Hi Marta, the regional health service is about to tender for its limb centres, and I want us to bid. They want a set for people who have lost fingers and a thumb: two fingers, and a thumb on an adjustable base, shown on a display hand, plus one loose thumb base to pass round. The digits must be real ones that a clinician can take off with a hand driver and try on a patient's laminated socket. Volume is 200 sets a year.

There must be nothing to charge. The wearer curls a digit by pushing it against a table or thigh, it stays there under load, and it straightens by itself when let go. On a socket, each locked digit must hold 68 kg, 667 N at the pad. If it holds in steps, they may be no coarser than 10 degrees, over at least 60 degrees at the knuckle. A finger must bend about the wearer's own knuckle axis, which lies inside the hand. Keep it under 100 mm from that axis to the tip, 20 mm wide over everything and 70 g. The thumb must travel at least 45 degrees round the palm, swivel at least 30 degrees each way, and stay put. Expect sweat, rain and washing-up, and a hundred grips a day for three years.

The stand's foot can't exceed 120 x 80 mm, as counters are crowded. Half the tender score is price, so aim for a making cost of 2,500 euros a set, with very little spent on tooling. They will also ask for spares for ten years, so the small fasteners should be ones that anybody can buy.

## Design

**What 667 N does to a finger**

For nearly every piece, the worst case is a straight finger pushed open at its pad. I divide it into 41, 28 and 21 mm, 90 mm in all, with the load 14.2 mm beyond the last joint. The knuckle then sees 667 N x 83.2 mm = 55 N m, and the middle joint 667 x 42.2 = 28 N m. These moments, in a finger under 20 mm wide, settle most of what follows.

**A knuckle whose axis is in the hand**

A plain hinge would have to stand in front of the hand. With a seat of 13 mm radius and hinge ears of 5.9 mm, its axis would lie about 19 mm too far forward. So the first segment slides round a curved track, 13 mm in radius inside and 16.5 mm outside, centred on the wearer's own axis. Its shoe covers 68 degrees, and lips on its cheeks reach under the track's edges. It travels 74 degrees.

**Holding without slipping**

A friction brake at 16.5 mm radius would need 55 N m / 0.0165 m / 0.15 = 22 kN of clamping, which no hand-worked lever this small can give. Teeth need none. Eleven gaps, 7 degrees apart, give 70 degrees of held positions. The holding flank leans 35 degrees from the radius, so that its push runs through the lever's pivot. The lever stands as a strut, and load doesn't lift it out.

**One curl for three joints**

A lock at every joint would mean three releases on each finger. Instead, a flat link from the track bends the middle joint, and a second link from the first segment bends the end joint. At 74 degrees of knuckle they bend 97 and 67 degrees.

The tip link pulls 667 x 14.2 / 5.3 = 1.8 kN. With that, the first link pulls (667 x 42.2 + 1,780 x 0.8) / 6.0 = 4.9 kN. A 2 mm stainless rope breaks at roughly half of this, so cords are out. The links are 2.5 mm plate, and the first one's eyes carry 4,900 / (2 x 1.025 x 2.5) = 960 MPa.

The first link also loads the lock: 55 N m + 4.9 kN x 7.3 mm = 91 N m. On the tooth's 13.3 mm lever that is 6.9 kN. I estimate up to 7.6 kN at the worst lock, still to be tested.

**Letting go and coming back**

A button on the back lifts the pawl, and a torsion spring round the middle joint straightens the finger. A wearer may have no second hand free, so there is another way: full curl trips a small prop, which holds the pawl up until the finger is straight again. The ends of two grooves in the track trip and reset it. The thumb has the same kind of knuckle, but only one joint beyond it.

**A thumb that moves round the palm**

A clamped ball of 25 mm would have to hold 667 x 66 mm = 44 N m, again over 20 kN of clamping. I split the two movements. A carriage slides 54 degrees along a toothed arch, held by two opposed pawls. Each has its paddle on the far side, so one push frees the carriage and moves it. On the carriage a dome turns in steps of 360/19 degrees, two steps each way. A spring seats its lugs in a notched ring, and the wearer lifts the dome to turn it. Three rows of holes on each flank let the clinician choose among three thumb angles.

**Titanium where it carries, steel where it bites**

Beyond their rounded tips, the two pawl noses offer 5.4 x 1.1 mm of flank, so 6.9 kN makes about 1,160 MPa, and the estimated 7.6 kN about 1,280. Grade 5 titanium yields at 830. Tracks, levers, props, links, arch and paddles are therefore stainless 420 at 50 HRC; slider and dome are at 43 HRC. Making the segments of steel too would turn some 30 g of titanium into 52 g and take a finger past 70 g, so they stay titanium, anodised against galling.

The middle joint carries 6.9 kN on a 7 mm brass barrel. With ears 1.9 mm thick the bearing stress is 6,900 / (2 x 1.9 x 7) = 259 MPa, against about 310 for the brass. Ears of 1.35 mm would give 365. The barrel's head is only 1 mm high, to keep the width. Its screw is a bought M3 button head on a washer, 2.45 mm high together: a head of our own would save 1.45 mm, but nobody else could supply it. Over everything that makes 15.8 + 0.35 + 1.0 + 2.45 = 19.6 mm. The display's two knuckles stand 20.7 mm apart, as at 19.2 mm these heads would collide.

**Making 200 sets for a price**

Printed titanium would still need its rails and pin bores machined. The price aim decides for milling the segments directly from bar, with no casting tools. Locking pieces are milled soft, reamed and then hardened; links are laser-cut. The tracks last get 0.002 mm of diamond-like carbon, put on cooler than they were tempered, so that they stay hard. Barrels and sleeves are turned. The prop, its spring and the button's spring are common to fingers and thumb.

The display hand is printed in PETG and painted, because a mould for it would never pay back. Only the silicone pads need moulds; they button over barbed posts. The plinth is milled acrylic, 105 x 68 x 20 mm.

Dowels are ISO 8734, the digit and arch screws ISO 14581, and the pivot screws ISO 7380-1 on ISO 7093-1 washers. There are no motors, cables or hoses.

**Order of assembly and service**

1. Run the first segment onto its track, then fit prop, return spring and links.
2. Push on the middle segment, press in its barrel and close it with its washer and screw. The barrel's tight land stops it turning.
3. Drop in the lever and pin it. Fit the tip and its pad.
4. Bond seats and anchor plate into the hand, and screw the hand to the plinth. Screw on the two fingers with four M2 screws each.
5. Screw down the arch's wide end. Pin paddles and dome to the slider, run this carriage on with both paddles pressed, bond in the end stop and fit its screws.
6. Screw the thumb to the dome in the same way.

A clinic swaps whole digits with a T6 driver. Opening a joint is workshop work: pins are pressed or bonded, and the pivot screws, which take a 2 mm hex key, are set in threadlocker.

**Check against the brief**

- 667 N on each locked digit: to be tested, on a laminated socket. The free-standing display would tip, and visitors will push its digits too. So two bought screw clamps of 80 mm opening, which aren't in the model yet, are to come in the box, and hold the plinth's back corners to the counter's edge; the foot grows no larger. If a visitor pushes a straight fingertip, 176 mm up, with 100 N, that is 17.6 N m. With the jaws 15 mm in from the edge, the clamps need 17.6 / 0.015 = 1.2 kN, about 590 N each, which a small steel clamp gives by hand.
- Nothing to charge: met, every axis is set by hand.
- Curling by a push: to be tested. The teeth's other flank leans 41 degrees from the radius, so that a push lifts the pawl against its 0.7 N spring.
- Loose thumb base: met, a complete second one stands beside the display.
- Steps and held range: met, 7 degrees over 70.
- Axis inside the hand: met.
- Finger length: met, 90 mm. Width: met, 19.6 mm over the pivot heads.
- Finger mass: met by estimate, 10 + 20 + 18 + 8 + 3 = 59 g; to be weighed. The steel lock is the price of its strength.
- Thumb travel and swivel: met, 54 degrees and 38 each way.
- Thumb base staying put: missed in a straight pull, otherwise to be tested. A load on the pad should cock the dome fast on its short guide, but a straight pull of about 19 N lifts it out of its notches. It needs a catch that keeps it down until the wearer frees it; room and one-handed use have to be worked out. The model that follows still lacks this catch and the bought retainer screw named below; both hold up its release.
- Straightening by itself: to be tested. The springs have little to spare palm down, so a dry or dirty track may stop them. Washing-up strips the oil, so the tracks are coated with diamond-like carbon, which runs dry; its wear, under the shoe and on the teeth, is to be tested.
- A hundred grips a day for three years, about 110,000: to be tested. The return springs work close to their fatigue limit.
- Sweat and washing: to be tested. The 420 needs its passivation and light oil, renewed after washing-up.
- Stand's foot: met, 105 x 68 mm.
- Digit swap: met on the display, with a T6 driver; the thumb base takes a T10. A patient's socket needs its own bracket seats and anchor plate laminated in, and the set has none to spare: they must be added.
- Standard fasteners: met for the dowels and the pivot screws; partly met for the mounting screws, a standard size in a strength, A4-100, that few dealers stock; missed for the dome retainers, which are our own. A bought M2 screw as retainer needs a taller post, still to be worked out. Common A4-80 would hold only 68 x 600 / 800 = 51 N m at the arch, so a question to the buyer: will a ten-year stock of A4-100 from us do?
- 2,500 euros: not costed. Before we bid, it has to be worked out piece by piece, from makers' prices for 200 sets. Milling from bar, shared pieces and the printed hand serve it, and only the pads need moulds.

The thumb has the thinnest margins. I estimate 1,300 MPa at the knee of its link. A straight thumb rolls the arch with about 55 N m, where its four M3 screws hold 68 at proof load and the arch itself is near its limit. In the segments, small spots at notches and bore edges may yield. These go first on the test rig, and whatever stays bent there needs a thicker section or a larger radius before release.

design.py (build123d, millimetres) builds the pieces and their assembly, and ends with product, the parts list, where each made piece names the folder of its shop programs. Part 1 of 2:

FILE: design.py
"""Partial-hand prosthesis on its display hand: two ratcheting fingers, a thumb, and a sliding, turning thumb base.

Digits: X runs from the joint toward the tip, Z is the back, Y is across; flexion is a turn about +Y.
Thumb base: the origin is the arch's centre, Z points through the carriage, Y is across the arch.
"""

import functools
import math
from types import SimpleNamespace

from build123d import *


TITANIUM = "titanium grade 5"  # Ti-6Al-4V, annealed
LOCK_STEEL = "stainless steel 420"
LOCK_HRC, CARRIAGE_HRC, THREAD_HRC = 50, 43, 34  # teeth, pawls and links; slider and dome; anchor plate and retainer

PAYLOAD_KG, RATED_NEWTONS = 68, 667

# Pins and screws
PIN_D, PIN_GRIP, PIN_PLAY = 1.5, 0.01, 0.05  # hardened dowels ISO 8734: the usual size, a bore's interference or its clearance
LEAD_IN, KNOCK_OUT, DRILL_POINT = 0.25, 1.0, 0.6  # a pin's bore has a countersunk mouth, and a punch hole in its sloping floor
PIN_BOND = 0.03  # pins slip into the hardened tracks and slider and are set with retaining compound, so that no press strains them
# Six-lobe countersunk screws ISO 14581, stainless A4-100: M2 for the digits, M3 for the arch
M2 = SimpleNamespace(d=2.0, pitch=0.4, length=5, clear=2.2, head=3.8, head_h=1.2, seat=4.0, socket=1.75)
M3 = SimpleNamespace(d=3.0, pitch=0.5, length=8, clear=3.2, head=5.5, head_h=1.65, seat=5.7, socket=2.8)
HOLE_Y = 2.75  # half the pitch of each pair of mounting screws

# Knuckle track
TRACK_IN, TRACK_OUT, TRACK_HALF, TRACK_EDGE = 13.0, 16.5, 5.8, 0.3
RAIL_R, RAIL_Y = 15.0, 4.7  # rebate under each edge
TRACK_ENDS, END_PAD_Y, END_PAD_CORNER = (-113, 61), 6.7, 1.5  # the wider pad at the palm end stops the first segment
TRACK_HOLES, TRACK_TAIL, TRACK_CORNER = (-102, 48), 2.7, 2.5  # the upper seats leave the first tooth whole; the round end lies so far behind them
SCREW_R = 15.5  # top of the sunk screw heads
TOOTH_STEP, LOCKS, NOSE_AT = 7, 11, 32  # eleven lock positions; where the pawl stands on the straight digit
RAMP, TOOTH_DEPTH, RUN_OUT = 41, 1.1, 0.6  # the flank that clicks, from the radius; slope of each gap's ends
ROOT_R = 0.52  # round floors of the channels and of the thumb's and the arch's teeth
CHANNEL_Y, CHANNEL, SHORT_CHANNEL = (3.1, 4.2), (15.45, -83.3, -8.1), (15.9, -4.2, 17.0)  # floor and ends: one trips the prop, the other resets it
KNUCKLE_RANGE = 74  # ten teeth, and four degrees more to trip the prop

# Rails of the first segment; their play, like the slider's, takes up what the quench moves the steel by
RAIL_PLAY, SHOE_PLAY, CHEEK_IN, CHEEK_Y, SHOE_ENDS, SHOE_RELIEF = 0.08, 0.14, 13.2, 7.7, (-30, 38), 0.3
LAND_Y = RAIL_Y + 0.1  # the shoe is relieved over the teeth, and runs on the smooth borders outside this
# The segments are anodised against galling (AMS 2488 type 2, matt grey). Shoe and lips run on the tracks' diamond-like carbon, oiled or dry, and the pivots in light oil
ANODISE_UM = 5

# Release lever, its spring and the prop
LEVER_RANGE, LEVER_Y, WING_Z = 9, 1.9, 6.6
HOOD_Y, HOOD_END, LEVER_GAP = 4.5, 21.3, 0.1
STRUT, STRUT_Y = ((15.0, 7.7), (16.3, 5.2)), 3.1  # lower edge of the web between nose and pivot
POCKET_END, POCKET_STEPS = 22.2, ((HOOD_Y + LEVER_GAP, 5.2, 2.05), (4.15, -5.4, 1.55))  # half width, floor and corner
POCKET_Y, POCKET_FLOOR = POCKET_STEPS[1][:2]
PAWL_SPRING = SimpleNamespace(outer=2.4, wire=0.2, coils=6, fitted=3.7, free=6.4, seat=2.6)  # 0.7 N: lighter than the return spring at the button
BUTTON_SPRING_X, BUTTON_SPRING_Z = 30.4, 2.7
CAM_RAMP, CAM_FALL = (17.2, 6.45), 15  # the cam rises from here to its crest, and its fall keeps a tripped prop
PROP_PIN, PROP_HUB, PROP_Y, PROP_RANGE, PROP_PIN_Y = (19.8, -3.8), 1.3, (3.25, 4.05), 15, (-5.6, 6.4)
PROP_TAIL, PROP_TAIL_R, PROP_HEAD, PROP_HEAD_R = (16.15, -10.4), 0.45, (17.0, 5.55), 0.7
PROP_SPRING = SimpleNamespace(outer=2.0, wire=0.15, coils=4, fitted=2.6, free=3.15, seat=2.2)  # keeps an idle prop back
TOE, TOE_Y = (22.6, -3.7), 1.2  # where that spring pushes

# Hinges
BARREL_PLAY, BARREL_GRIP, BARREL_LEAD = 0.04, 0.02, 0.3  # a land under the barrel's head is tight in the first ear, and its lead-in lies beyond the last
CAP_D, CAP_RIM, CAP_CROWN, CAP_PLAY = 11.0, 0.7, 0.3, 0.05
PIVOT_THREAD, PIVOT_PITCH, PIVOT_DRILL, PIVOT_THREAD_LENGTH = 3.0, 0.5, 2.5, 5.0  # M3
# Button head screws ISO 7380-1 M3x6, on large washers ISO 7093-1
PIVOT_SCREW = SimpleNamespace(length=6, head=5.7, rim=0.2, crown=1.45, socket=2.0, socket_floor=0.6)
PIVOT_WASHER = SimpleNamespace(bore=3.2, outer=9.0, t=0.8)
EAR_PLAY, DRUM_EDGE, DRUM_GAP = 0.1, 2.0, 0.25
CRADLE_GAP, LEG_LEAN = 0.3, 4  # the return spring stays cocked between the walls of its cradle
LINK_T, SLOT_Y = 2.5, 1.35
LINK_EYES = {PIN_D: 1.35, 2.5: 2.3, 3.0: 2.55}  # the radius of an eye round each size of pin
HOLLOW_Y, HOLLOW_FLOOR, HOLLOW_ROOF, HOLLOW_R, HOLLOW_END = 3.8, -3.3, 3.3, 1.55, 7.4  # on each side of a hinge with a spring

# Return springs: of rectangular wire, which fills the cradle, so that they straighten a digit against its weight
# wire: its depth along the radius; width: along the barrel; preload: degrees; room: half the cradle's width; legs: back and front; rake: of the front leg
FINGER_COIL = SimpleNamespace(wire=0.8, width=0.7, radius=4.05, turns=9.5, pitch=0.72, preload=115, room=4.0, legs=(3.3, 6.6), rake=14)
THUMB_COIL = SimpleNamespace(wire=0.9, width=0.8, radius=4.05, turns=9.5, pitch=0.85, preload=100, room=4.9, legs=(4.3, 7.6), rake=0)
WIRE_CORNER = 0.15

# ear, ear_t: radius and thickness of the outer ears; drum, belly: the knuckle's radius, and how far it reaches on the palm side
# stop: the faces that meet when the digit is straight; eye, pin, lug: the link's pin, its diameter and length, the radius round it
PIP = SimpleNamespace(half=7.9, ear=5.9, ear_t=1.9, drum=7.8, belly=5.95, bore=7.0, stop=4.44, coil=FINGER_COIL, eye=(6.2, -8.5), pin=(3.0, 10), lug=2.9, way_in=102)
DIP = SimpleNamespace(half=5.3, ear=5.7, ear_t=1.35, drum=5.5, belly=5.5, bore=4.5, stop=3.2, coil=None, eye=(4.7, -6.5), pin=(PIN_D, 8), lug=1.9, way_in=60)
IP = SimpleNamespace(half=7.3, ear=5.9, ear_t=1.35, drum=6.8, belly=6.8, bore=6.0, stop=4.49, coil=THUMB_COIL, eye=(10.7, -9.8), pin=(PIN_D, 10), lug=1.8, way_in=94)
EAR_WEB, WEB_BACK = ((5.3, -4.3), 2.4), 3.2  # ties each ear of a middle joint to its lug: centre and radius, and where it begins

# anchor: radius and angle of the link's pin in the track; slots: two cuts for the link, each its angle and its ends; riser: the flank that locks
# root: radius at the foot of the teeth; pivot_pin, anchor_pin: diameter and length
# neck: half the lever's width between hood and button, where it lies in an open pocket so that it can be dropped in
# Skins: x, half width, palm side, back, fullness, and how far the sides are swept back
FINGER = SimpleNamespace(
    length=41, hinge=PIP, anchor=(13.2, 14.5), anchor_pin=(2.5, 8), slots=((1, -6.5, 9.2), (-60, -9.5, 2.8)), riser=35, teeth=4.1, root=0,
    pivot=(25.0, 3.85), pivot_pin=(4.0, 12), pivot_floor=-5.7, boss=2.55, crest=(18.3, 5.65), link_room=((13, 10.0), (23.8, 1.7)),
    button=(30.0, 4.8, 4.1), button_top=8.0, well=4.3, neck=2.95, roof=1.2, slot_from=27.2, leg_room=(8.6, -0.7), scoop=((-5.7, -1.4), (-7.4, -1.4), (-12.2, -7.4)),
    skin=((9, 9.4, -9.3, 13.2, 3.5), (14, 8.4, -8.4, 11.1, 3.5), (19, 7.65, -7.5, 9.25, 3.5), (24, 7.25, -7.0, 8.2, 3.5),
          (30, 7.0, -6.9, 7.45, 3.15), (36, 7.2, -6.8, 7.5, 2.8), (41, 7.6, -6.7, 8.0, 2.8), (46, 7.7, -6.7, 8.0, 2.9)))
THUMB = SimpleNamespace(
    length=47, hinge=IP, anchor=(14.45, 7.5), anchor_pin=(PIN_D, 8), slots=((1, -4.2, 9.2), (-60, -9.5, 2.2)), riser=38, teeth=3.1, root=ROOT_R,
    pivot=(25.2, 4.6), pivot_pin=(3.0, 10), pivot_floor=-5.0, boss=2.05, crest=(18.4, 5.72), link_room=((13, 12.2), (23.3, 5.1)),
    button=(34.5, 6.3, 5.0), button_top=8.4, well=3.7, neck=LEVER_Y, roof=1.2, slot_from=26.2, leg_room=(6.7, -3.6), scoop=((-5.4, -2.0), (-10.4, -7.4)),
    skin=((9, 9.0, -9.3, 12.6, 3.5), (12, 8.55, -8.8, 12.25, 3.5), (15, 8.1, -8.25, 11.8, 3.5, 0.2), (18, 7.7, -7.75, 11.2, 3.4, 0.7), (21, 7.4, -7.4, 10.55, 3.3, 1.5),
          (24, 7.2, -7.2, 9.65, 3.2, 2.1), (27, 6.8, -7.05, 7.6, 3.1, 1.3),  # the curved shoulder between hood and button
          (30, 6.9, -7.0, 7.4, 3.1, 0.4), (33, 7.1, -6.9, 7.7, 3.0), (37, 7.15, -6.8, 7.6, 3.0), (41, 7.15, -6.8, 7.4, 3.0), (45, 7.15, -6.7, 7.2, 2.9),
          (49, 6.9, -6.4, 7.0, 2.7), (53, 5.9, -5.4, 6.2, 2.4)))
LUG_ROOM, LINK_ROOF = (12.6, 5.4), -1.1  # the middle segment's lugs swing in between these distances from its joint
SEAT_END = 27.6  # up to here a finger's button lies shallow, over the seats of its pin
DIMPLE = (1.2, 9.0, 6.5)  # the dish that leads a fingertip to the button: how far before it, its radius and its floor
WINDOW = ((-2.9, -0.8), (2.4, 2.8))  # in the thumb's knuckle: middle and size
MEDIAL_LENGTH, MEDIAL_HOLLOW, RIB_Y, RIB = 28, 16.5, 0.9, ((9.5, -8.4), (17, -5.2), (9.5, -4.6))
MEDIAL_SKIN = ((2, 7.75, -6.6, 8.1, 2.9), (6, 7.6, -6.4, 7.7, 3.0), (11, 6.5, -5.9, 6.2, 2.8), (16, 5.5, -5.4, 5.35, 2.5),
               (22, 5.1, -5.3, 5.2, 2.4), (29, 5.15, -5.3, 5.35, 2.4))
SECOND_EYE, SECOND_PIN = (6.05, -0.55), (PIN_D, 10)  # the second link's pin, from the middle joint
FINGER_TIP = SimpleNamespace(
    length=21, hinge=DIP, nail=(10.5, 4.15, 3.5), pad=(8.5, -0.9, 4.85, 0.2), post=(14.2, 7.0, 4.6), hollow=15,
    skin=((2, 5.15, -5.2, 5.4, 2.5), (8, 5.1, -4.9, 4.85, 2.6), (14, 5.0, -4.7, 4.4, 2.9), (22, 4.9, -4.6, 4.1, 3.2)))
THUMB_TIP = SimpleNamespace(
    length=25, hinge=IP, nail=(14.0, 4.7, 5.5), pad=(14.1, -1.2, 7.1, 1.7), post=(19.1, 5.8, 5.4), hollow=12.5,
    skin=((2, 7.15, -6.3, 7.1, 2.9), (9, 7.1, -6.1, 6.1, 2.9), (17, 6.9, -5.6, 4.9, 3.0), (26, 6.6, -5.2, 4.2, 3.2)))
NAIL_R = 7.5
POST_H, POST_NECK, POST_BARB, PAD_GRIP, T_CUTTER_D = 2.0, 1.2, 0.8, 0.25, 6.0  # the pad buttons over the post's head

# Thumb base
ARCH_IN, ARCH_OUT, ARCH_HALF, ARCH_END, ARCH_EDGE, ARCH_CORNER = 32.0, 35.0, 6.5, 56, 0.9, 2.2
ARCH_RAIL, ARCH_RAIL_Y, ARCH_HOLE, ARCH_HOLE_Y = 33.5, 5.4, 48, 2.8
ARCH_SCREW_R = ARCH_OUT - 0.1  # top of the screw heads
FOOT_R, FOOT_FROM, BLOCK_Y = 31.3, 42, 7.2
RACK_STEP, RACK_FLANK, RACK_DEPTH, RACK_Y, PAWL_AT = 3, 15, 0.9, 4.0, 10.5
SLIDE_RANGE = (-24, 30)
STOP_SEAT, STOP_Y, STOP_BACK, STOP_PLAY, STOP_HOLE, LUG_H, LUG_SPAN = 33.9, 6.0, -3.4, 0.02, 4.8, 1.55, (0.6, 3.9)
SLIDER_R, SLIDER_X, SHOE_R, SHOE_TOP, FLATS_TOP = 9.8, 8.0, 11.0, 34.8, 36.7
LANE_Y, LANE_ROOF = 3.0, 40.3
PADDLE_PIN, PADDLE_HUB, PADDLE_RANGE, ARM_Y = 37.5, 2.2, 10, (0.1, 2.9)
PADDLE_DOWEL = (2.5, 12)  # spans the lane, and takes the whole thrust of the pawl that holds
PADDLE_R, PADDLE_W, PADDLE_SPAN = 17.2, 4.6, 18
ARM_END, STEM_Y, STEM_R = 9.1, 1.2, 1.0  # outside the slider the arm steps to the middle, between the dome's skirts
PADDLE_SPRING = SimpleNamespace(outer=2.7, wire=0.4, coils=5, fitted=4.6, free=5.8, seat=2.8)  # 2 to 3 N at the paddle
PADDLE_SPRING_X, PADDLE_SPRING_Z, PAWL_END = 6.1, 36.5, -7.6
NOTCHES, NOTCH_R, NOTCH_W, RING_R, RING, LUG_FOOT = 19, 8.45, 1.55, 8.95, (40.1, 41.55), 40.55  # the notched ring, and how far down the dome's lugs stand in it
TUBE_R, TUBE_BORE, TUBE_FLOOR, TUBE_TOP, DOME_PLAY = 6.0, 8.0, 41.0, 46.9, 0.04  # post and skirts carry the dome
SKIRT_BEARS, SKIRT_RELIEF = 38.6, 0.2  # they guide it over 8 mm only, so that a load on the pad cocks it fast and can't lift it
KEY_Y, KEY_Z, KEY_LENGTH, KEY_GROOVE = 4.1, 42.6, 8, 1.55  # two pins lock the sleeve in the post
SLEEVE_D, SLEEVE_SHOULDER, SLEEVE_TOP, WELL_D, WELL_TOP = 7.2, 46.6, 48.9, 7.8, 49.1
ROD_D, ROD_END, DOME_LIFT, RETAINER_D, RETAINER_T = 3.4, 42.1, 1.3, 5.7, 1.0
ROD_THREAD, ROD_DRILLED, RETAINER_RELIEF, RETAINER_SLOT = 3.8, 5.1, (1.5, 0.8), (1.0, 0.4)
DOME_SPRING = SimpleNamespace(outer=5.0, wire=0.7, coils=3, fitted=5.9, free=7.0, seat=5.2)  # 10 N seated, 21 N lifted
DOME_Z, BRIM_Z, SKIRT_Z, SKIRT_HALF, SKIRT_CORNER, BAND_X = 37.7, 43.4, 35.3, 44, 3.0, 3.8
DOME_ROWS, DOME_MOUTH = (58, 75, 92), 2.5  # from the crown: three mounting angles for the thumb
DOME_STEP = 360 / NOTCHES

# Mounts and stand
SEAT_IN, SEAT_Y, SEAT_ENDS, SEAT_SLOT, SEAT_SLOT_FLOOR = 8.5, 5.0, (-111, 57), (-9.5, 6.6), 7.0
ANCHOR_T, ANCHOR_END, BOND, HAND_GAP = 3.0, 56, 0.15, 0.35
PLINTH, PLINTH_CORNER, PLINTH_EDGE = (105, 68, 20), 1, 0.5
PLINTH_RIM, PLINTH_RECESS, PLINTH_RECESS_R = 6, 6, 6.5  # it stands on a rim
STAND_SCREWS, STAND_SCREW_Z, STAND_BORES, INSERT_D, INSERT_LENGTH = ((-22, 0), (22, 0)), 10, (4.5, 8.0), 5.0, 8

FLEX, SLIDE, TURN = 8 * TOOTH_STEP, 24, -DOME_STEP
KNUCKLES = {
    "index": Pos(-37.5, 15, 98.5) * Rot(0, 0, -81) * Rot(0, -115, 0) * Rot(-1, 0, 0),
    "middle": Pos(-16.8, 10, 100.5) * Rot(0, 0, -82) * Rot(0, -123, 0) * Rot(3, 0, 0),
}
ARCH_PLACE = Pos(-20.5, 0, 42.5) * Rot(0, 0, -53) * Rot(63, 0, 0)
SPARE_PLACE = Pos(-132, 45, -FOOT_R * math.cos(math.radians(ARCH_END)))  # the loose thumb base stands on the table

# The display hand: height, then twelve points from the thumb's side, over the palm, round the back
HAND_ROWS = (
    (20, (-24, 16), (-31, 3), (-28, -11), (-18, -20), (-8, -22), (2, -22), (12, -21.5), (23, -18), (31, -4), (26, 13), (11, 21), (-9, 21)),
    (27, (-26, 17), (-35, 3), (-32, -13), (-21, -23), (-9, -25), (2, -23), (12, -23), (24, -19), (32, -4), (27, 13), (11, 21), (-10, 21)),
    (35, (-31, 19), (-41, 4), (-37, -14), (-26, -26), (-11, -28), (1, -24), (12, -25), (25, -21), (34, -5), (29, 13), (11, 21), (-12, 22)),
    (44, (-37, 21), (-47, 5), (-43, -15), (-30, -28), (-13, -31), (0, -23), (12, -24), (26, -21.5), (35, -5), (30, 13), (10, 22), (-14, 23)),
    (53, (-40, 21), (-49, 5), (-45, -15), (-31, -28), (-14, -30), (-1, -19), (12, -21), (27, -19.5), (36, -4), (31, 14), (10, 23), (-16, 24)),
    (62, (-39, 22), (-47, 6), (-43, -12), (-31, -22), (-16, -23), (-3, -13), (12, -15), (28, -16), (36, -2), (31, 15), (9, 24), (-17, 25)),
    (70, (-38, 23), (-46, 8), (-43, -6), (-33, -14), (-21, -12), (-6, -6), (11, -9), (27, -12), (35, 0), (30, 16), (8, 24), (-18, 26)),
    (78, (-39, 24), (-46, 11), (-45, 0), (-39, -5), (-28, -1), (-10, -2), (9, -4), (26, -8), (34, 2), (29, 16), (7, 24), (-19, 26)),
    (87, (-38.5, 24), (-45.5, 14), (-46, 4), (-42, 1), (-31, 0), (-13, -2.5), (7, -3), (25, -5), (33, 4), (28, 17), (6, 23), (-20, 26)),
    (95, (-39.5, 25), (-46.5, 16), (-46.5, 7), (-42, 2), (-30, -1.5), (-14, -3.5), (6, -4), (23, -4), (32, 5), (27, 16), (5, 22), (-20, 26)),
    (102, (-39.5, 25), (-46, 17), (-46, 9), (-41, 3), (-30, -1), (-14, -3), (5, -3), (22, -2.5), (30, 5), (25, 14), (4, 20), (-20, 24)),
    (107, (-38, 22), (-44, 17), (-43, 11), (-39, 7), (-29, 3), (-14, 1), (3, 0), (17, 1), (24, 6), (18, 12), (2, 17), (-20, 21)),
)
# Its ring and little finger, and the ridge that runs from the ball of the thumb to the index knuckle: centre and radius
WEB_RIDGE = ((-28, -12, 64.5, 4.0), (-30.5, -6.5, 71, 4.5), (-33.5, -1, 75.5, 4.5), (-38, 2, 80.5, 4.5), (-41, 4, 86, 4.5), (-42, 5.5, 92, 4.4), (-41, 7.5, 98, 4.0))
RING_FINGER = ((1, 10, 92, 9.5), (1.5, 9, 106, 8.8), (3, 7.5, 120, 8.0), (6.5, 5, 136, 8.0), (9.5, 2.5, 149, 7.4), (12, -0.5, 160, 7.2), (14, -3.5, 170, 6.4))
LITTLE_FINGER = ((20, 6, 88, 8.5), (22.5, 5, 102, 7.8), (25.5, 2.5, 115, 7.0), (28, -1, 126, 6.9), (29.5, -4.5, 136, 6.4), (30, -8, 145, 5.8))


def sin(degrees):
    return math.sin(math.radians(degrees))


def cos(degrees):
    return math.cos(math.radians(degrees))


def polar(radius, angle):
    return radius * cos(angle), radius * sin(angle)


def flexed(point, angle):
    """A point of the side view, turned toward the palm."""
    return point[0] * cos(angle) + point[1] * sin(angle), point[1] * cos(angle) - point[0] * sin(angle)


def plus(a, b):
    return a[0] + b[0], a[1] + b[1]


def at(point, y=0.0):
    """The place of a point of the side view."""
    return Pos(point[0], y, point[1])


def follow(anchor, length, eye, flex):
    """Four-bar link: how far the next joint bends, and the link's place in the frame of the segment between."""
    span = math.dist(anchor, plus((length, 0), eye))
    start = flexed(anchor, -flex)
    low, high = -5.0, 115.0
    for _ in range(40):
        bend = (low + high) / 2
        end = plus((length, 0), flexed(eye, bend))
        low, high = (low, bend) if math.dist(start, end) < span else (bend, high)
    return bend, at(start) * Rot(0, -math.degrees(math.atan2(end[1] - start[1], end[0] - start[0])), 0)


def posed_bend(digit, flex=None):
    return follow(polar(*digit.anchor), digit.length, digit.hinge.eye, flex or FLEX)[0]


def lanes(y0, y1):
    """Sketch planes of a pair of features that lie from y0 to y1 on each side."""
    return Plane.XZ.offset(y0), Plane.XZ.offset(-y1)


def radial(angle, radius=0.0):
    """A plane square to the radius at that angle: its X runs along the arc, its Y across."""
    return Plane(origin=(radius * cos(angle), 0, radius * sin(angle)), x_dir=(sin(angle), 0, -cos(angle)), z_dir=(cos(angle), 0, sin(angle)))


def outline(*points):
    """Adds a polygon to the open sketch, whichever way its points run."""
    area = sum(a[0] * b[1] - a[1] * b[0] for a, b in zip(points, points[1:] + points[:1]))
    return Polygon(*(points if area > 0 else points[::-1]), align=None)


def sector(inner, outer, start, end):
    with BuildSketch(Plane.XZ) as face:
        with BuildLine():
            for radius in (inner, outer):
                CenterArc((0, 0), radius, start, end - start)
            for angle in (start, end):
                Line(polar(inner, angle), polar(outer, angle))
        make_face()
    return face.sketch


def taper(a, ra, b, rb):
    """Adds two circles and the tangents between them to the open sketch."""
    heading = math.degrees(math.atan2(b[1] - a[1], b[0] - a[0]))
    lean = math.degrees(math.acos((ra - rb) / math.dist(a, b)))
    for centre, radius in ((a, ra), (b, rb)):
        with Locations(centre):
            Circle(radius)
    outline(plus(a, polar(ra, heading + lean)), plus(a, polar(ra, heading - lean)), plus(b, polar(rb, heading - lean)), plus(b, polar(rb, heading + lean)))


def notch(apex, angle, lead, trail, length, radius=0.0):
    """A vee about the radius at that angle: a tooth gap, or the nose that stands in it."""
    tip = polar(apex, angle)
    with BuildSketch(Plane.XZ) as face:
        outline(tip, plus(tip, polar(length / cos(lead), angle + lead)), plus(tip, polar(length / cos(trail), angle - trail)))
        if radius:
            fillet(face.vertices().sort_by_distance(tip)[0], radius)
    return face.sketch


def ring(inner, outer, half, edge=0.0):
    """A band about Y, with round outer edges."""
    with BuildPart() as band:
        with BuildSketch() as section:
            with Locations((-inner, 0)):
                Rectangle(outer - inner, 2 * half, align=(Align.MAX, Align.CENTER))
            if edge:
                fillet(section.vertices().group_by(Axis.X)[0], edge)
        revolve(axis=Axis.Y)
    return band.part


@functools.cache
def skin(rows):
    """A smooth body along X through superelliptic sections."""
    sections = []
    for x, half, low, high, fullness, *sweep in rows:
        ring = [(cos(a), sin(a)) for a in range(-90, 270, 15)]
        scales = [(abs(c) ** fullness + abs(s) ** fullness) ** (-1 / fullness) for c, s in ring]
        points = [(x - sum(sweep) * (c * k) ** 2, half * c * k, (low + high) / 2 + (high - low) / 2 * s * k) for (c, s), k in zip(ring, scales)]
        sections.append(Wire([Edge.make_spline(points, periodic=True, parameters=list(range(len(points) + 1)))]))
    return Solid.make_loft(sections)


def drum(radius, half, edge, belly=math.inf):
    """A knuckle about Y with round edges. Behind and on the palm side it reaches only as far as belly."""
    with BuildPart() as knuckle:
        with BuildSketch(Plane.XZ):
            if belly < radius:
                with BuildLine():
                    front, back, palm = [CenterArc(centre, belly, start, 90) for centre, start in (((radius - belly, 0), 270), ((0, radius - belly), 90), ((0, 0), 180))]
                    CenterArc((0, 0), radius, 0, 90)
                    Line(back @ 1, palm @ 0)
                    Line(palm @ 1, front @ 0)
                make_face()
            else:
                Circle(radius)
        extrude(amount=half, both=True)
        fillet(knuckle.faces().filter_by(Axis.Y).edges(), edge)
    return knuckle.part


def cross_hole(point, diameter):
    with Locations(at(point)):
        Cylinder(diameter / 2, 30, rotation=(90, 0, 0), mode=Mode.SUBTRACT)


def reamed(diameter, bonded):
    """The bore for a dowel. The thick ones take twice the interference."""
    return diameter + PIN_BOND if bonded else diameter - PIN_GRIP * (1 if diameter < 3 else 2)


def pin_bore(place, diameter, mouth, floor=-15, bonded=False):
    """The bore that holds a dowel put in from +Y: a lead-in at its mouth, and a floor to stop on."""
    grip = reamed(diameter, bonded) / 2
    with BuildSketch(Plane(place)) as section:
        outline((0, -16), (KNOCK_OUT / 2, -16), (KNOCK_OUT / 2, floor - DRILL_POINT * (grip - KNOCK_OUT / 2)), (grip, floor), (grip, mouth - LEAD_IN), (grip + LEAD_IN, mouth), (grip + LEAD_IN, 15), (0, 15))
    revolve(section.sketch, place.y_axis, mode=Mode.SUBTRACT)


def pair(plane, y):
    """The places of two screws, y to each side."""
    return [plane.location * Pos(0, way * y, 0) for way in (-1, 1)]


def seat_rim(screw):
    """The height of a countersink's rim, from the top of the head."""
    return (screw.seat - screw.d) / 2 - screw.head_h


def screw_seats(screw, places):
    """Countersunk holes for heads whose tops lie at these places."""
    with Locations(*places):
        Cylinder(screw.clear / 2, 6, align=(Align.CENTER, Align.CENTER, Align.MAX), mode=Mode.SUBTRACT)
        with Locations((0, 0, seat_rim(screw))):
            Cone(screw.clear / 2, screw.seat / 2, (screw.seat - screw.clear) / 2, align=(Align.CENTER, Align.CENTER, Align.MAX), mode=Mode.SUBTRACT)
            Cylinder(screw.seat / 2, 7, align=(Align.CENTER, Align.CENTER, Align.MIN), mode=Mode.SUBTRACT)


def tooth_row(y0, y1):
    """The band that a row of tooth gaps lies in. Their ends slope"""
    root, rise = TRACK_OUT - TOOTH_DEPTH, TOOTH_DEPTH + 1
    with BuildPart() as band:
        with BuildSketch():
            outline(*[(-root - h, y0 - h * RUN_OUT) for h in (-0.2, rise)], *[(-root - h, y1 + h * RUN_OUT) for h in (rise, -0.2)])
        revolve(axis=Axis.Y)
    return band.part


def tooth_gaps(digit):
    """Angle and ends of each gap. A finger has two rows, with a rib behind the link's slot."""
    for k in range(LOCKS):
        for ends in ((-digit.teeth, -SLOT_Y), (SLOT_Y, digit.teeth)) if digit is FINGER and k < 2 else ((-digit.teeth, digit.teeth),):
            yield NOSE_AT - k * TOOTH_STEP, ends


def channels(digit):
    return (CHANNEL,) if digit is FINGER else (CHANNEL, SHORT_CHANNEL)


def channel(floor, start, end):
    """The round-cornered groove that a tail of the prop runs in."""
    with BuildPart() as groove:
        extrude(sector(floor, TRACK_OUT + 2, start, end), amount=(CHANNEL_Y[1] - CHANNEL_Y[0]) / 2 + 0.01, both=True)
        fillet(groove.edges(), ROOT_R)
    return groove.part


TRACK_BOSS = LINK_EYES[FINGER.anchor_pin[0]]


def knuckle_track(digit):
    grooves = [channel(*sizes) for sizes in channels(digit)]
    gaps = [extrude(notch(TRACK_OUT - TOOTH_DEPTH, angle, digit.riser, RAMP, TOOTH_DEPTH + 0.02, digit.root), TRACK_HALF, both=True) & tooth_row(*ends) for angle, ends in tooth_gaps(digit)]
    stop = SHOE_ENDS[0] - KNUCKLE_RANGE
    with BuildPart() as track:
        extrude(sector(TRACK_IN - 1, TRACK_OUT + 1, stop - 1, TRACK_ENDS[1]), amount=END_PAD_Y, both=True)
        add(ring(TRACK_IN, TRACK_OUT, TRACK_HALF, TRACK_EDGE), mode=Mode.INTERSECT)
        with BuildSketch(radial(TRACK_HOLES[1], TRACK_IN - 1)):
            with Locations((-TRACK_TAIL, 0)):
                Rectangle(2 * TRACK_CORNER, 20)
                RectangleRounded(10, 2 * TRACK_HALF + 0.02, TRACK_CORNER, align=(Align.MIN, Align.CENTER), mode=Mode.SUBTRACT)
        extrude(amount=6, mode=Mode.SUBTRACT)
        with BuildSketch(*lanes(RAIL_Y, TRACK_HALF + 1)):
            Circle(RAIL_R)
        extrude(amount=TRACK_HALF + 1 - RAIL_Y, mode=Mode.SUBTRACT)
        extrude(sector(TRACK_IN, TRACK_OUT, TRACK_ENDS[0], stop - 0.1), amount=END_PAD_Y, both=True)
        fillet([e for e in track.edges().filter_by(GeomType.LINE) if abs(e.center().Y) > TRACK_HALF and e.center().X < -TRACK_IN * sin(20)], END_PAD_CORNER)
        with BuildSketch(*lanes(RAIL_Y, END_PAD_Y)):  # relief for the lips' corners
            with Locations(polar(RAIL_R - 0.6, stop + 1.7)):
                Circle(0.8)
        extrude(amount=END_PAD_Y - RAIL_Y, mode=Mode.SUBTRACT)
        if digit is FINGER:  # the boss round the link's pin also keys the track to its seat
            with Locations(at(polar(*digit.anchor))):
                Cylinder(TRACK_BOSS, 2 * RAIL_Y, rotation=(90, 0, 0))
        add(gaps, mode=Mode.SUBTRACT)
        with Locations(*[(0, way * sum(CHANNEL_Y) / 2, 0) for way in (1, -1)]):
            add(grooves, mode=Mode.SUBTRACT)
        for angle, start, end in digit.slots:
            with BuildSketch(radial(angle, 9)):
                with Locations(((start + end) / 2, 0)):
                    SlotOverall(end - start, 2 * SLOT_Y)
            extrude(amount=9, mode=Mode.SUBTRACT)
        diameter, length = digit.anchor_pin
        pin_bore(at(polar(*digit.anchor)), diameter, RAIL_Y, -length / 2, bonded=True)
        for angle in TRACK_HOLES:
            screw_seats(M2, pair(radial(angle, SCREW_R), HOLE_Y))
    return track.part


def make_finger_track():
    return knuckle_track(FINGER)


def make_thumb_track():
    return knuckle_track(THUMB)


def inner_half(hinge):
    return hinge.half - hinge.ear_t - EAR_PLAY


def cradle_radius(coil):
    return coil.radius + coil.wire / 2 + CRADLE_GAP


def close_knuckle(length, hinge, stop_x, scoop):
    """Ends the open part in the inner ears of a hinge: a drum, recesses for the outer ears, and a scoop on the palm side."""
    with BuildSketch(Plane.XZ) as beyond:
        with Locations((length, 0)):
            outline((stop_x, 12), (stop_x, 1), *scoop, (scoop[-1][0], -12), (12, -12), (12, 12))
    extrude(beyond.sketch, amount=10, both=True, mode=Mode.SUBTRACT)
    add(Pos(length, 0, 0) * drum(hinge.drum, inner_half(hinge), DRUM_EDGE, hinge.belly))
    with BuildSketch(*lanes(inner_half(hinge), 10)) as recesses:
        taper((length, 0), hinge.ear + DRUM_GAP, plus((length, 0), polar(6, -hinge.way_in)), hinge.ear + DRUM_GAP)
        taper((length, 0), hinge.ear + DRUM_GAP, (length + hinge.stop, hinge.ear - 0.5), 1.0)  # room for the fillet at the ear's root
        if hinge is PIP:
            taper((length, 0), hinge.ear + DRUM_GAP, plus((length, 0), flexed(EAR_WEB[0], posed_bend(FINGER, KNUCKLE_RANGE))), EAR_WEB[1] + DRUM_GAP)
    extrude(recesses.sketch, amount=10 - inner_half(hinge), mode=Mode.SUBTRACT)
    cross_hole((length, 0), hinge.bore)


def open_knuckle(hinge, lug_foot, slot_roof):
    """Starts the open part with the outer ears of a hinge, and the lugs of the link's eye. The spring's front leg bears on a lug's back."""
    (diameter, length), back = hinge.pin, hinge.stop + 0.02
    with Locations((back, 0, 0)):
        Box(10, 24, 24, align=(Align.MAX, Align.CENTER, Align.CENTER), mode=Mode.SUBTRACT)
    with BuildSketch(Plane.XZ) as lugs:
        taper(hinge.eye, hinge.lug, lug_foot, 1.0)
        if hinge.coil:
            heel = [flexed((back, z), hinge.coil.rake) for z in (-3, -hinge.coil.legs[1] - 0.3)]
            outline(*heel, plus(hinge.eye, polar(hinge.lug - 0.02, -135)), lug_foot)
    extrude(lugs.sketch, amount=length / 2, both=True)
    with BuildSketch(*lanes(hinge.half - hinge.ear_t, hinge.half)) as ears:
        Circle(hinge.ear)
        if hinge is PIP:
            taper((0, 0), hinge.ear, *EAR_WEB)
    extrude(ears.sketch, amount=hinge.ear_t)
    if hinge is PIP:
        with BuildSketch(Plane.XZ) as web:
            taper((0, 0), hinge.ear, *EAR_WEB)
            split(bisect_by=Plane.YZ.offset(WEB_BACK))
        extrude(web.sketch, amount=hinge.half, both=True)
    add(drum(hinge.drum + DRUM_GAP, hinge.half - hinge.ear_t, DRUM_EDGE + 0.05, hinge.belly + DRUM_GAP), mode=Mode.SUBTRACT)
    with BuildSketch(Plane.XY.offset(slot_roof)) as slot:
        SlotOverall(2 * (hinge.eye[0] + LINK_EYES[diameter] + 1.0), 2 * SLOT_Y)
    extrude(slot.sketch, amount=-9, mode=Mode.SUBTRACT)
    cross_hole((0, 0), hinge.bore)
    pin_bore(at(hinge.eye), diameter, length / 2)  # the pin is as long as the lugs are wide, and is pressed flush


def hollow(depth):
    """Hollows the open part from its hinge on."""
    with BuildSketch(Plane.YZ) as mouth:
        with Locations((0, (HOLLOW_ROOF + HOLLOW_FLOOR) / 2)):
            RectangleRounded(2 * HOLLOW_Y, HOLLOW_ROOF - HOLLOW_FLOOR, HOLLOW_R)
    extrude(mouth.sketch, amount=depth, mode=Mode.SUBTRACT)


def proximal_pins(digit):
    """Place, diameter, mouth and floor of the bores for the lever's, the prop's and the second link's pin."""
    diameter, length = digit.pivot_pin
    pins = [(digit.pivot, diameter, digit.pivot_floor + length + LEAD_IN, digit.pivot_floor), (PROP_PIN, PIN_D, *PROP_PIN_Y[::-1])]
    return pins + [(plus((digit.length, 0), SECOND_EYE), PIN_D, SECOND_PIN[1] / 2 + LEAD_IN, -SECOND_PIN[1] / 2)] * (digit is FINGER)


def proximal(digit):
    length, coil, (button_x, button_a, button_b) = digit.length, digit.hinge.coil, digit.button
    shoe, cradle = TRACK_OUT + SHOE_PLAY, cradle_radius(coil)
    with BuildPart() as segment:
        add(skin(digit.skin))
        # Flat cheeks, and the shoe and lips that ride on the track's rails
        with BuildSketch(Plane.XZ):
            outline(polar(5, SHOE_ENDS[0]), polar(20, SHOE_ENDS[0]), (60, -12), (60, 14), polar(22, SHOE_ENDS[1]), polar(5, SHOE_ENDS[1]))
            Circle(CHEEK_IN, mode=Mode.SUBTRACT)
        extrude(amount=CHEEK_Y, both=True, mode=Mode.INTERSECT)
        for band in ((RAIL_R - RAIL_PLAY, shoe, TRACK_HALF + EAR_PLAY), (TRACK_IN, shoe + SHOE_RELIEF, LAND_Y)):
            add(ring(*band), mode=Mode.SUBTRACT)
        close_knuckle(length, digit.hinge, digit.hinge.stop, digit.scoop)
        # Pockets of hood, prop, neck and button
        neck_end = digit.pivot[0] + digit.boss + 0.7
        pockets = [(POCKET_END, *step) for step in POCKET_STEPS] + [(neck_end, LEVER_Y + LEVER_GAP, -1, 1.05)]
        for end, half, floor, corner in pockets + [(button_x, digit.neck + LEVER_GAP, WING_Z - 0.4 if digit is FINGER else digit.well, 1.05)]:
            with BuildSketch(Plane.XY.offset(floor)):
                RectangleRounded(end, 2 * half, corner, align=(Align.MIN, Align.CENTER))
            extrude(amount=20, mode=Mode.SUBTRACT)
        for floor, start in ((WING_Z - 0.4, 1), (digit.well, SEAT_END)) if digit is FINGER else ((digit.well, 1),):
            with BuildSketch(Plane.XY.offset(floor)):
                with Locations((button_x + 0.05, 0)):
                    Ellipse(button_a + 0.4, button_b + 0.15)
                Rectangle(2 * start, 20, mode=Mode.SUBTRACT)
            extrude(amount=8, mode=Mode.SUBTRACT)
        with Locations((button_x + button_a + DIMPLE[0], 0, DIMPLE[1] + DIMPLE[2])):
            Sphere(DIMPLE[1], rotation=(90, 0, 0), mode=Mode.SUBTRACT)
        for spring, x, z in ((PAWL_SPRING, BUTTON_SPRING_X, BUTTON_SPRING_Z), (PROP_SPRING, TOE[0], TOE[1] - PROP_SPRING.fitted)):
            with Locations((x, 0, z)):
                Cylinder(spring.seat / 2, 3, align=(Align.CENTER, Align.CENTER, Align.MIN), mode=Mode.SUBTRACT)
        # The hollow, and the cradle of the return spring
        with BuildSketch(Plane.YZ.offset(POCKET_END - 3)):
            with Locations((0, (digit.roof + POCKET_FLOOR) / 2)):
                SlotOverall(2 * POCKET_Y - 0.1, digit.roof - POCKET_FLOOR)
        extrude(amount=length - HOLLOW_END - POCKET_END + 3, mode=Mode.SUBTRACT)
        with BuildSketch(Plane.XZ):
            with Locations((length, cradle)):
                RectangleRounded(2 * cradle, 20, cradle - 1.3, align=(Align.CENTER, Align.MAX))
        extrude(amount=coil.room, both=True, mode=Mode.SUBTRACT)
        with BuildSketch(Plane.XY.offset(LINK_ROOF)):  # the link's way
            with Locations((digit.slot_from, 0)):
                SlotOverall(30, 2 * SLOT_Y, align=(Align.MIN, Align.CENTER))
        extrude(amount=-10, mode=Mode.SUBTRACT)
        with BuildSketch(Plane.XY.offset(digit.leg_room[1])):  # the way of the spring's front leg
            with Locations((length, coil.room)):
                RectangleRounded(digit.leg_room[0], coil.room + SLOT_Y, 1.05, align=Align.MAX)
        extrude(amount=-8, mode=Mode.SUBTRACT)
        if digit is FINGER:
            with BuildSketch(Plane.XY.offset(LINK_ROOF)):  # room for the lugs
                with Locations((length - LUG_ROOM[0], 0)):
                    RectangleRounded(LUG_ROOM[0] - LUG_ROOM[1], PIP.pin[1] + 0.8, 1.05, align=(Align.MIN, Align.CENTER))
            extrude(amount=-8, mode=Mode.SUBTRACT)
            with BuildSketch(Plane.XY):  # slot of the second link
                with Locations((length + SECOND_EYE[0], 0)):
                    SlotOverall(8, 2 * SLOT_Y)
            extrude(amount=9, both=True, mode=Mode.SUBTRACT)
        else:
            with BuildSketch(Plane.YZ.offset(length + 3.5)):
                with Locations(WINDOW[0]):
                    RectangleRounded(*WINDOW[1], 1.05)
            extrude(amount=6, mode=Mode.SUBTRACT)
        for point, *sizes in proximal_pins(digit):
            pin_bore(at(point), *sizes)
    return segment.part


def make_finger_proximal():
    return proximal(FINGER)


def make_thumb_proximal():
    return proximal(THUMB)


def make_finger_medial():
    with BuildPart() as segment:
        add(skin(MEDIAL_SKIN))
        close_knuckle(MEDIAL_LENGTH, DIP, 0, scoop=((-4.4, -1.8), (-8.2, -5.8)))
        with BuildSketch(Plane.XZ):
            outline(*RIB)
        extrude(amount=RIB_Y, both=True)
        open_knuckle(PIP, lug_foot=(14.5, -1.0), slot_roof=-3.0)
        # The second link's way: in at the back, through the middle, out on the palm side
        with BuildSketch(Plane.YZ):
            with Locations((0, -0.85)):
                RectangleRounded(3.4, 7.7, HOLLOW_R)
        extrude(amount=MEDIAL_HOLLOW, mode=Mode.SUBTRACT)
        with BuildSketch(Plane.XY.offset(2)):
            with Locations((7.2, 0)):
                SlotOverall(11.4, 2 * SLOT_Y)
        extrude(amount=7, mode=Mode.SUBTRACT)
        with BuildSketch(Plane.XY.offset(3.05)):
            with Locations((MEDIAL_LENGTH, 0)):
                SlotOverall(25.4, 2 * SLOT_Y)
        extrude(amount=-10, mode=Mode.SUBTRACT)
    return segment.part


def groove_start(tip):
    """Where the groove round a post runs out, short of the wall behind the pad."""
    return tip.pad[0] + T_CUTTER_D / 2 + 0.1


def post(tip, grip=0.0):
    """The post of a pad, undercut along both flanks and round its front."""
    x, length, width = tip.post
    neck = width - grip - 2 * POST_BARB
    with BuildPart() as stud:
        with BuildSketch(Plane.XY.offset(tip.pad[1])):
            with Locations((x, 0)):
                SlotOverall(length - grip, width - grip)
        extrude(amount=-POST_H)
        with BuildSketch(Plane.XY.offset(tip.pad[1])):
            with Locations((groove_start(tip), 0)):
                Rectangle(12, 12, align=(Align.MIN, Align.CENTER))
                with GridLocations(0, neck + T_CUTTER_D, 1, 2):
                    Circle(T_CUTTER_D / 2)
            SlotCenterToCenter(2 * x + length - width, neck, mode=Mode.SUBTRACT)
        extrude(amount=-POST_NECK, mode=Mode.SUBTRACT)
    return stud.part


def distal(tip):
    (nail_x, nail_z, nail_slope), (pad_x, pad_z, _, _) = tip.nail, tip.pad
    half = tip.skin[-1][1] + 0.35
    with BuildPart() as segment:
        add(skin(tip.skin))
        with BuildSketch(Plane.XY):
            with Locations((tip.length - half, 0)):
                Circle(half)
                Rectangle(2 * tip.length, 20, align=(Align.MAX, Align.CENTER))
        extrude(amount=10, both=True, mode=Mode.INTERSECT)
        # The nail, and the seat of the pad
        with BuildSketch(Plane(Pos(nail_x, 0, nail_z) * Rot(0, nail_slope, 0))):
            SlotOverall(30, 2 * NAIL_R, align=(Align.MIN, Align.CENTER))
        extrude(amount=5, mode=Mode.SUBTRACT)
        with Locations((pad_x, 0, pad_z)):
            Box(20, 20, 9, align=(Align.MIN, Align.CENTER, Align.MAX), mode=Mode.SUBTRACT)
        add(post(tip))
        if tip is THUMB_TIP:
            open_knuckle(IP, lug_foot=(12.6, -4.0), slot_roof=-3.0)
            hollow(tip.hollow)
        else:
            open_knuckle(DIP, lug_foot=(7.3, -2.6), slot_roof=-4.0)
            with BuildSketch(Plane.YZ):  # hollow
                with Locations((0, 1.5)):
                    SlotOverall(6.2, 2 * HOLLOW_R)
            extrude(amount=tip.hollow, mode=Mode.SUBTRACT)
    return segment.part


def make_finger_distal():
    return distal(FINGER_TIP)


def make_thumb_distal():
    return distal(THUMB_TIP)


def pad(tip):
    pad_x, pad_z, radius, axis_z = tip.pad
    with BuildPart() as rubber:
        with BuildSketch(Plane.XY.offset(axis_z)):
            with Locations((tip.length - radius, 0)):
                Circle(radius)
                Rectangle(tip.length - radius - pad_x, 2 * radius, align=(Align.MAX, Align.CENTER))
            with Locations((pad_x + 0.05, 0)):
                Rectangle(30, 10, align=(Align.MIN, Align.MIN), mode=Mode.INTERSECT)
        revolve(axis=Axis((0, 0, axis_z), (1, 0, 0)))
        split(bisect_by=Plane.XY.offset(pad_z), keep=Keep.BOTTOM)
        add(post(tip, PAD_GRIP), mode=Mode.SUBTRACT)
    return rubber.part


def make_finger_pad():
    return pad(FINGER_TIP)


def make_thumb_pad():
    return pad(THUMB_TIP)


def lever(digit):
    button_x, button_a, button_b = digit.button
    pin_x, front = digit.pivot[0], button_x + button_a
    chin = digit.well + (front - pin_x) * sin(LEVER_RANGE) + 0.04  # meets the well's floor when pressed
    with BuildPart() as button:
        with BuildSketch(Plane.XY):
            with BuildLine():
                ends = [(button_x + way * (button_a + 1), digit.button_top - 0.75) for way in (-1, 1)]
                ThreePointArc(ends[0], (button_x, digit.button_top), ends[1])
                Polyline(ends[1], (ends[1][0], 0), (ends[0][0], 0), ends[0])
            make_face()
        revolve(axis=Axis.X)
        with BuildSketch(Plane.XY):
            with Locations((button_x, 0)):
                Ellipse(button_a, button_b)
        extrude(amount=10, mode=Mode.INTERSECT)
        with BuildSketch(Plane.XZ):
            outline((pin_x, digit.well + 1.2), (front, chin), (front + 1, chin), (front + 1, 10), (pin_x, 10))
        extrude(amount=6, both=True, mode=Mode.INTERSECT)
        if digit is FINGER:
            Box(2 * (SEAT_END + 0.7), 20, 2 * WING_Z, mode=Mode.SUBTRACT)
    with BuildPart() as rocker:
        with BuildSketch(Plane.XY):
            with Locations((HOOD_END - 6, 0)):
                RectangleRounded(12, 2 * HOOD_Y, POCKET_STEPS[0][2])
            Rectangle(button_x - 1, 2 * LEVER_Y, align=(Align.MIN, Align.CENTER))
        extrude(amount=14)
        with Locations((0, 0, WING_Z)):
            Box(button_x - 1, 2 * digit.neck, 7, align=(Align.MIN, Align.CENTER, Align.MIN))
        add(skin(digit.skin), mode=Mode.INTERSECT)
        # Side view: the hood's heel, the strut from nose to pivot, the pivot's boss
        with BuildSketch(Plane.XZ):
            outline((13.6, 14), (13.6, 9.9), *STRUT, plus(digit.pivot, polar(digit.boss - 0.1, -130)), (pin_x, digit.well + 1.2), (front, chin), (front, 14))
            with Locations(digit.pivot):
                Circle(digit.boss)
        extrude(amount=6, both=True, mode=Mode.INTERSECT)
        add(button.part)
        with BuildSketch(*lanes(STRUT_Y, HOOD_Y + 1)):  # the cams that the prop lifts
            outline((12, CAM_RAMP[1]), CAM_RAMP, digit.crest, plus(digit.crest, polar(3.5, CAM_FALL)), (HOOD_END + 0.5, 0), (12, 0))
        extrude(amount=HOOD_Y + 1 - STRUT_Y, mode=Mode.SUBTRACT)
        extrude(notch(TRACK_OUT - TOOTH_DEPTH + 0.015, NOSE_AT, digit.riser, RAMP, 1.75, digit.root or 0.15), amount=digit.teeth - 0.05, both=True)
        with BuildSketch(Plane.XZ):  # the link passes between the two noses
            (x0, z0), (x1, z1) = digit.link_room
            outline((x0, z0), (x1, z1), digit.pivot, (pin_x, 0), (10, 0), (10, z0))
            with Locations(digit.pivot):
                Circle(digit.boss, mode=Mode.SUBTRACT)
        extrude(amount=SLOT_Y, both=True, mode=Mode.SUBTRACT)
        with BuildSketch(Plane.XY.offset(BUTTON_SPRING_Z + PAWL_SPRING.fitted)):
            with Locations((BUTTON_SPRING_X, 0)):
                Circle(PAWL_SPRING.seat / 2)
        extrude(amount=-3, mode=Mode.SUBTRACT)
        cross_hole(digit.pivot, digit.pivot_pin[0] + LEVER_GAP)
    return rocker.part


def make_finger_lever():
    return lever(FINGER)


def make_thumb_lever():
    return lever(THUMB)


def make_prop():
    """A yoke: its tails run in the track's channels, its heads lift the lever, its foot limits the swing, its toe rests on a spring."""
    foot = POCKET_FLOOR - PROP_PIN[1] + 0.02
    with BuildPart() as yoke:
        with BuildSketch(*lanes(*PROP_Y)):
            taper(PROP_PIN, PROP_HUB, PROP_HEAD, PROP_HEAD_R)
            taper(PROP_PIN, PROP_HUB - 0.4, polar(*PROP_TAIL), PROP_TAIL_R)
        extrude(amount=PROP_Y[1] - PROP_Y[0])
        with BuildSketch(Plane.XZ):
            with Locations(PROP_PIN):
                Circle(PROP_HUB)
                outline((-1.0, 0.5), (-2.0, foot + 0.5), (-2.0, foot), (-0.2, foot), flexed((0.85, foot), -PROP_RANGE), (PROP_HUB, 0))
        extrude(amount=PROP_Y[1], both=True)
        with Locations((PROP_PIN[0], 0, TOE[1])):
            Box(TOE[0] + PROP_SPRING.seat / 2 - PROP_PIN[0], 2 * TOE_Y, 0.8, align=(Align.MIN, Align.CENTER, Align.MIN))
        cross_hole(PROP_PIN, PIN_D + PIN_PLAY)
    return yoke.part


def link(start, start_pin, length, hinge, halves, knees=()):
    """A flat link, drawn in its sheet: its eyes lie on X. halves: its half width at each end; each knee is a place and the half width there."""
    span = math.dist(start, plus((length, 0), hinge.eye))
    path = [((0, 0), halves[0]), *knees, ((span, 0), halves[1])]
    with BuildPart() as bar:
        with BuildSketch():
            for a, b in zip(path, path[1:]):
                taper(*a, *b)
            for x, (diameter, _) in ((0, start_pin), (span, hinge.pin)):
                with Locations((x, 0)):
                    Circle(LINK_EYES[diameter])
                    Circle((diameter + PIN_PLAY) / 2, mode=Mode.SUBTRACT)
        extrude(amount=LINK_T)
    return bar.part


def make_finger_link():
    return link(polar(*FINGER.anchor), FINGER.anchor_pin, FINGER.length, PIP, (1.1, 1.1))


def make_thumb_link():
    """Its knee clears the dome when the thumb is curled."""
    return link(polar(*THUMB.anchor), THUMB.anchor_pin, THUMB.length, IP, (0.9, 0.9), [((4.8, 1.5), 1.3), ((7.9, 1.5), 1.3), ((12.5, 0), 0.75)])


def make_tip_link():
    return link(SECOND_EYE, SECOND_PIN, MEDIAL_LENGTH, DIP, (0.65, 0.9))

def cap(diameter=CAP_D, rim=CAP_RIM, crown=CAP_CROWN):
    """Adds the half section of a barrel's or screw's head, below the sketch's X axis, to the open sketch."""
    reach = diameter / 2
    crown_r = (reach**2 + crown**2) / (2 * crown)
    with Locations((0, crown_r - rim - crown)):
        Circle(crown_r)
    Rectangle(reach, 3, align=(Align.MIN, Align.MAX), mode=Mode.INTERSECT)


def barrel_length(hinge):
    return CAP_PLAY + 2 * hinge.half + BARREL_LEAD


def barrel(hinge):
    with BuildPart() as tube:
        with BuildSketch(Plane.XZ):
            cap()
            Rectangle((hinge.bore - BARREL_PLAY) / 2, barrel_length(hinge), align=(Align.MIN, Align.MIN))
            Rectangle((hinge.bore + BARREL_GRIP) / 2, hinge.ear_t, align=(Align.MIN, Align.MIN))
        revolve(axis=Axis.Z)
        chamfer(tube.edges().sort_by(Axis.Z)[-1], BARREL_LEAD)
        with Locations((0, 0, barrel_length(hinge))):
            Hole(PIVOT_THREAD / 2, PIVOT_THREAD_LENGTH + 1)
            Hole(PIVOT_DRILL / 2, barrel_length(hinge) - 1.5)
    return tube.part


def make_middle_barrel():
    return barrel(PIP)


def make_end_barrel():
    return barrel(DIP)


def make_thumb_barrel():
    return barrel(IP)


def make_pivot_screw():
    """A button head, set with removable threadlocker. The pressed barrel can't turn. The origin is the underside of the head."""
    with BuildPart() as screw:
        with BuildSketch(Plane.XZ):
            cap(PIVOT_SCREW.head, PIVOT_SCREW.rim, PIVOT_SCREW.crown)
            Rectangle(PIVOT_THREAD / 2, PIVOT_SCREW.length, align=(Align.MIN, Align.MIN))
        revolve(axis=Axis.Z)
        chamfer(screw.edges().sort_by(Axis.Z)[-1], 0.35)
        with BuildSketch(Plane.XY.offset(-PIVOT_SCREW.socket_floor)):
            RegularPolygon(PIVOT_SCREW.socket / 2, 6, major_radius=False)
        extrude(amount=-3, mode=Mode.SUBTRACT)
    return screw.part


def make_pivot_washer():
    with BuildPart() as washer:
        with BuildSketch():
            Circle(PIVOT_WASHER.outer / 2)
            Circle(PIVOT_WASHER.bore / 2, mode=Mode.SUBTRACT)
        extrude(amount=PIVOT_WASHER.t)
    return washer.part


def coil_wrap(digit):
    """Degrees of wire in the return spring's coil."""
    return 360 * digit.hinge.coil.turns + posed_bend(digit) + digit.hinge.coil.rake - LEG_LEAN


def coil_legs(digit):
    """Root, direction and length of the return spring's two legs, in the frame of the first segment's hinge."""
    coil, back, front = digit.hinge.coil, 180 - LEG_LEAN, -posed_bend(digit) - digit.hinge.coil.rake
    (bx, bz), (fx, fz), y = polar(coil.radius, back), polar(coil.radius, front), coil.pitch * coil_wrap(digit) / 720
    return ((Vector(bx, -y, bz), Vector(-sin(back), 0, cos(back)), coil.legs[0]),
            (Vector(fx, y, fz), Vector(sin(front), 0, -cos(front)), coil.legs[1]))


def return_spring(digit):
    coil, legs = digit.hinge.coil, coil_legs(digit)
    with BuildPart() as spring:
        with BuildSketch(Plane.YZ):
            with Locations((0, coil.radius)):
                RectangleRounded(2 * legs[1][0].Y + coil.width + 0.02, coil.wire + 0.02, WIRE_CORNER)
        revolve(axis=Axis.Y)
        for root, way, length in legs:
            with BuildSketch(Plane(origin=root, x_dir=(0, 1, 0), z_dir=way)):
                RectangleRounded(coil.width, coil.wire, WIRE_CORNER)
            extrude(amount=length)
    return spring.part


def make_return_spring():
    return return_spring(FINGER)


def make_thumb_spring():
    return return_spring(THUMB)


def coil_spring(spring):
    with BuildPart() as tube:
        with BuildSketch():
            Circle(spring.outer / 2)
            Circle(spring.outer / 2 - spring.wire, mode=Mode.SUBTRACT)
        extrude(amount=spring.fitted)
    return tube.part


def make_pawl_spring():
    return coil_spring(PAWL_SPRING)


def make_prop_spring():
    return coil_spring(PROP_SPRING)


def make_paddle_spring():
    return coil_spring(PADDLE_SPRING)


def make_dome_spring():
    return coil_spring(DOME_SPRING)


STOP_PLANE = radial(90 + ARCH_HOLE, STOP_SEAT)
STOP_LEAN = ARCH_HOLE + SLIDE_RANGE[0]
SLIDER_EAVE = math.sqrt((ARCH_OUT + SHOE_PLAY) ** 2 - SLIDER_X**2)
STOP_SPAN = (STOP_BACK, SLIDER_EAVE * sin(STOP_LEAN) - (SLIDER_X + 0.01) * cos(STOP_LEAN))  # its lug meets the end of the slider's roof
STOP_HEADS = ARCH_SCREW_R - STOP_SEAT - 0.1  # its countersinks lie clear, so that the screws seat on the arch
BLOCK_X = SLIDER_X + 0.02  # meets the slider's cheeks
ARCH_SCREWS = [place for way in (1, -1) for place in pair(radial(90 + way * ARCH_HOLE, ARCH_SCREW_R), ARCH_HOLE_Y)]
RACK_GAPS = [90 - SLIDE_RANGE[0] + PAWL_AT - k * RACK_STEP for k in range(round((SLIDE_RANGE[1] - SLIDE_RANGE[0] + 2 * PAWL_AT) / RACK_STEP) + 1)]


def rack_gap(angle, height, play=0.0):
    """A gap of the arch's teeth, or with play the nose that stands in it."""
    under = (ROOT_R - play) / sin(RACK_FLANK) - ROOT_R
    return notch(ARCH_OUT - RACK_DEPTH - under, angle, RACK_FLANK, RACK_FLANK, under + height, ROOT_R - play)


def stop_outline(play=0.0):
    with Locations((sum(STOP_SPAN) / 2, 0)):
        RectangleRounded(STOP_SPAN[1] - STOP_SPAN[0] - 2 * play, 2 * (STOP_Y - play), 1.6)


def behind(x, slide):
    """Adds all that lies on the -X side of x, with the carriage at that angle, to the open sketch."""
    outline(*[flexed(p, slide) for p in ((x, -9), (x, 40), (-45, 40), (-45, -9))])


def make_arch():
    # The rails run from the open end to the block that stops the slider
    with BuildPart() as flanks:
        with BuildSketch(*lanes(ARCH_HALF - ARCH_EDGE + 0.1, BLOCK_Y + 1)):
            behind(BLOCK_X, SLIDE_RANGE[1])
        extrude(amount=BLOCK_Y + 0.9 - ARCH_HALF + ARCH_EDGE)
        add(ring(FOOT_R - 1, ARCH_OUT + 0.01, ARCH_HALF, ARCH_EDGE), mode=Mode.SUBTRACT)
    with BuildPart() as arch:
        extrude(sector(ARCH_IN, ARCH_OUT, 90 - ARCH_END, 90 + ARCH_END), amount=BLOCK_Y, both=True)
        for ends in ((90 - ARCH_END, 90 - FOOT_FROM), (90 + FOOT_FROM, 90 + ARCH_END)):
            extrude(sector(FOOT_R, ARCH_IN + 1, *ends), amount=BLOCK_Y, both=True)
        add(flanks.part, mode=Mode.SUBTRACT)
        with BuildSketch(*lanes(ARCH_RAIL_Y, BLOCK_Y + 1)):
            behind(SLIDER_X + 1.2, SLIDE_RANGE[1])
            Circle(ARCH_RAIL, mode=Mode.INTERSECT)
        extrude(amount=BLOCK_Y + 1 - ARCH_RAIL_Y, mode=Mode.SUBTRACT)
        for angle in RACK_GAPS:
            extrude(rack_gap(angle, RACK_DEPTH + 0.05), amount=RACK_Y, both=True, mode=Mode.SUBTRACT)
        for way, half in ((1, ARCH_HALF), (-1, BLOCK_Y)):  # round corners
            reach = ARCH_OUT * sin(ARCH_END - ARCH_HOLE)
            with BuildSketch(radial(90 + way * ARCH_HOLE, FOOT_R - 1)):
                with Locations((-way * reach, 0)):
                    Rectangle(2 * ARCH_CORNER, 20)
                RectangleRounded(2 * reach + 0.02, 2 * half + 0.02, ARCH_CORNER, mode=Mode.SUBTRACT)
            extrude(amount=6, mode=Mode.SUBTRACT)
        with BuildSketch(STOP_PLANE):
            stop_outline()
        extrude(amount=3, mode=Mode.SUBTRACT)
        screw_seats(M3, ARCH_SCREWS)
    return arch.part


def make_end_stop():
    """Drawn on its seat: X along the arch, Z along the radius."""
    front = STOP_SPAN[1] - STOP_PLAY
    with BuildPart() as stop:
        with BuildSketch():
            stop_outline(STOP_PLAY)
        extrude(amount=2)
        with Locations((0, 0, -STOP_SEAT)):
            Cylinder(ARCH_OUT, 20, rotation=(90, 0, 0), mode=Mode.INTERSECT)
        with BuildSketch(Plane.XZ.offset(-LUG_SPAN[1])):
            outline((front, 0.2), (front, LUG_H), (front - 1.2, LUG_H), (front - 2.7, 0.5))
        extrude(amount=LUG_SPAN[1] - LUG_SPAN[0])
        with BuildSketch():
            stop_outline(STOP_PLAY)
        extrude(amount=3, mode=Mode.INTERSECT)
        heads = pair(Plane.XY.offset(STOP_HEADS), ARCH_HOLE_Y)
        screw_seats(M3, heads)
        with Locations(*heads):
            Hole(STOP_HOLE / 2, 3)
    return stop.part


KEYS = [Rot(0, 0, quarter) * Pos(KEY_Y, 0, KEY_Z) for quarter in (90, -90)]
KEY_MOUTH, PADDLE_BORE = KEY_LENGTH / 2 + LEAD_IN, (PADDLE_DOWEL[1] / 2 + 1, -PADDLE_DOWEL[1] / 2)
PADDLE_SPRINGS = [(way * -PADDLE_SPRING_X, way * -sum(ARM_Y) / 2) for way in (1, -1)]
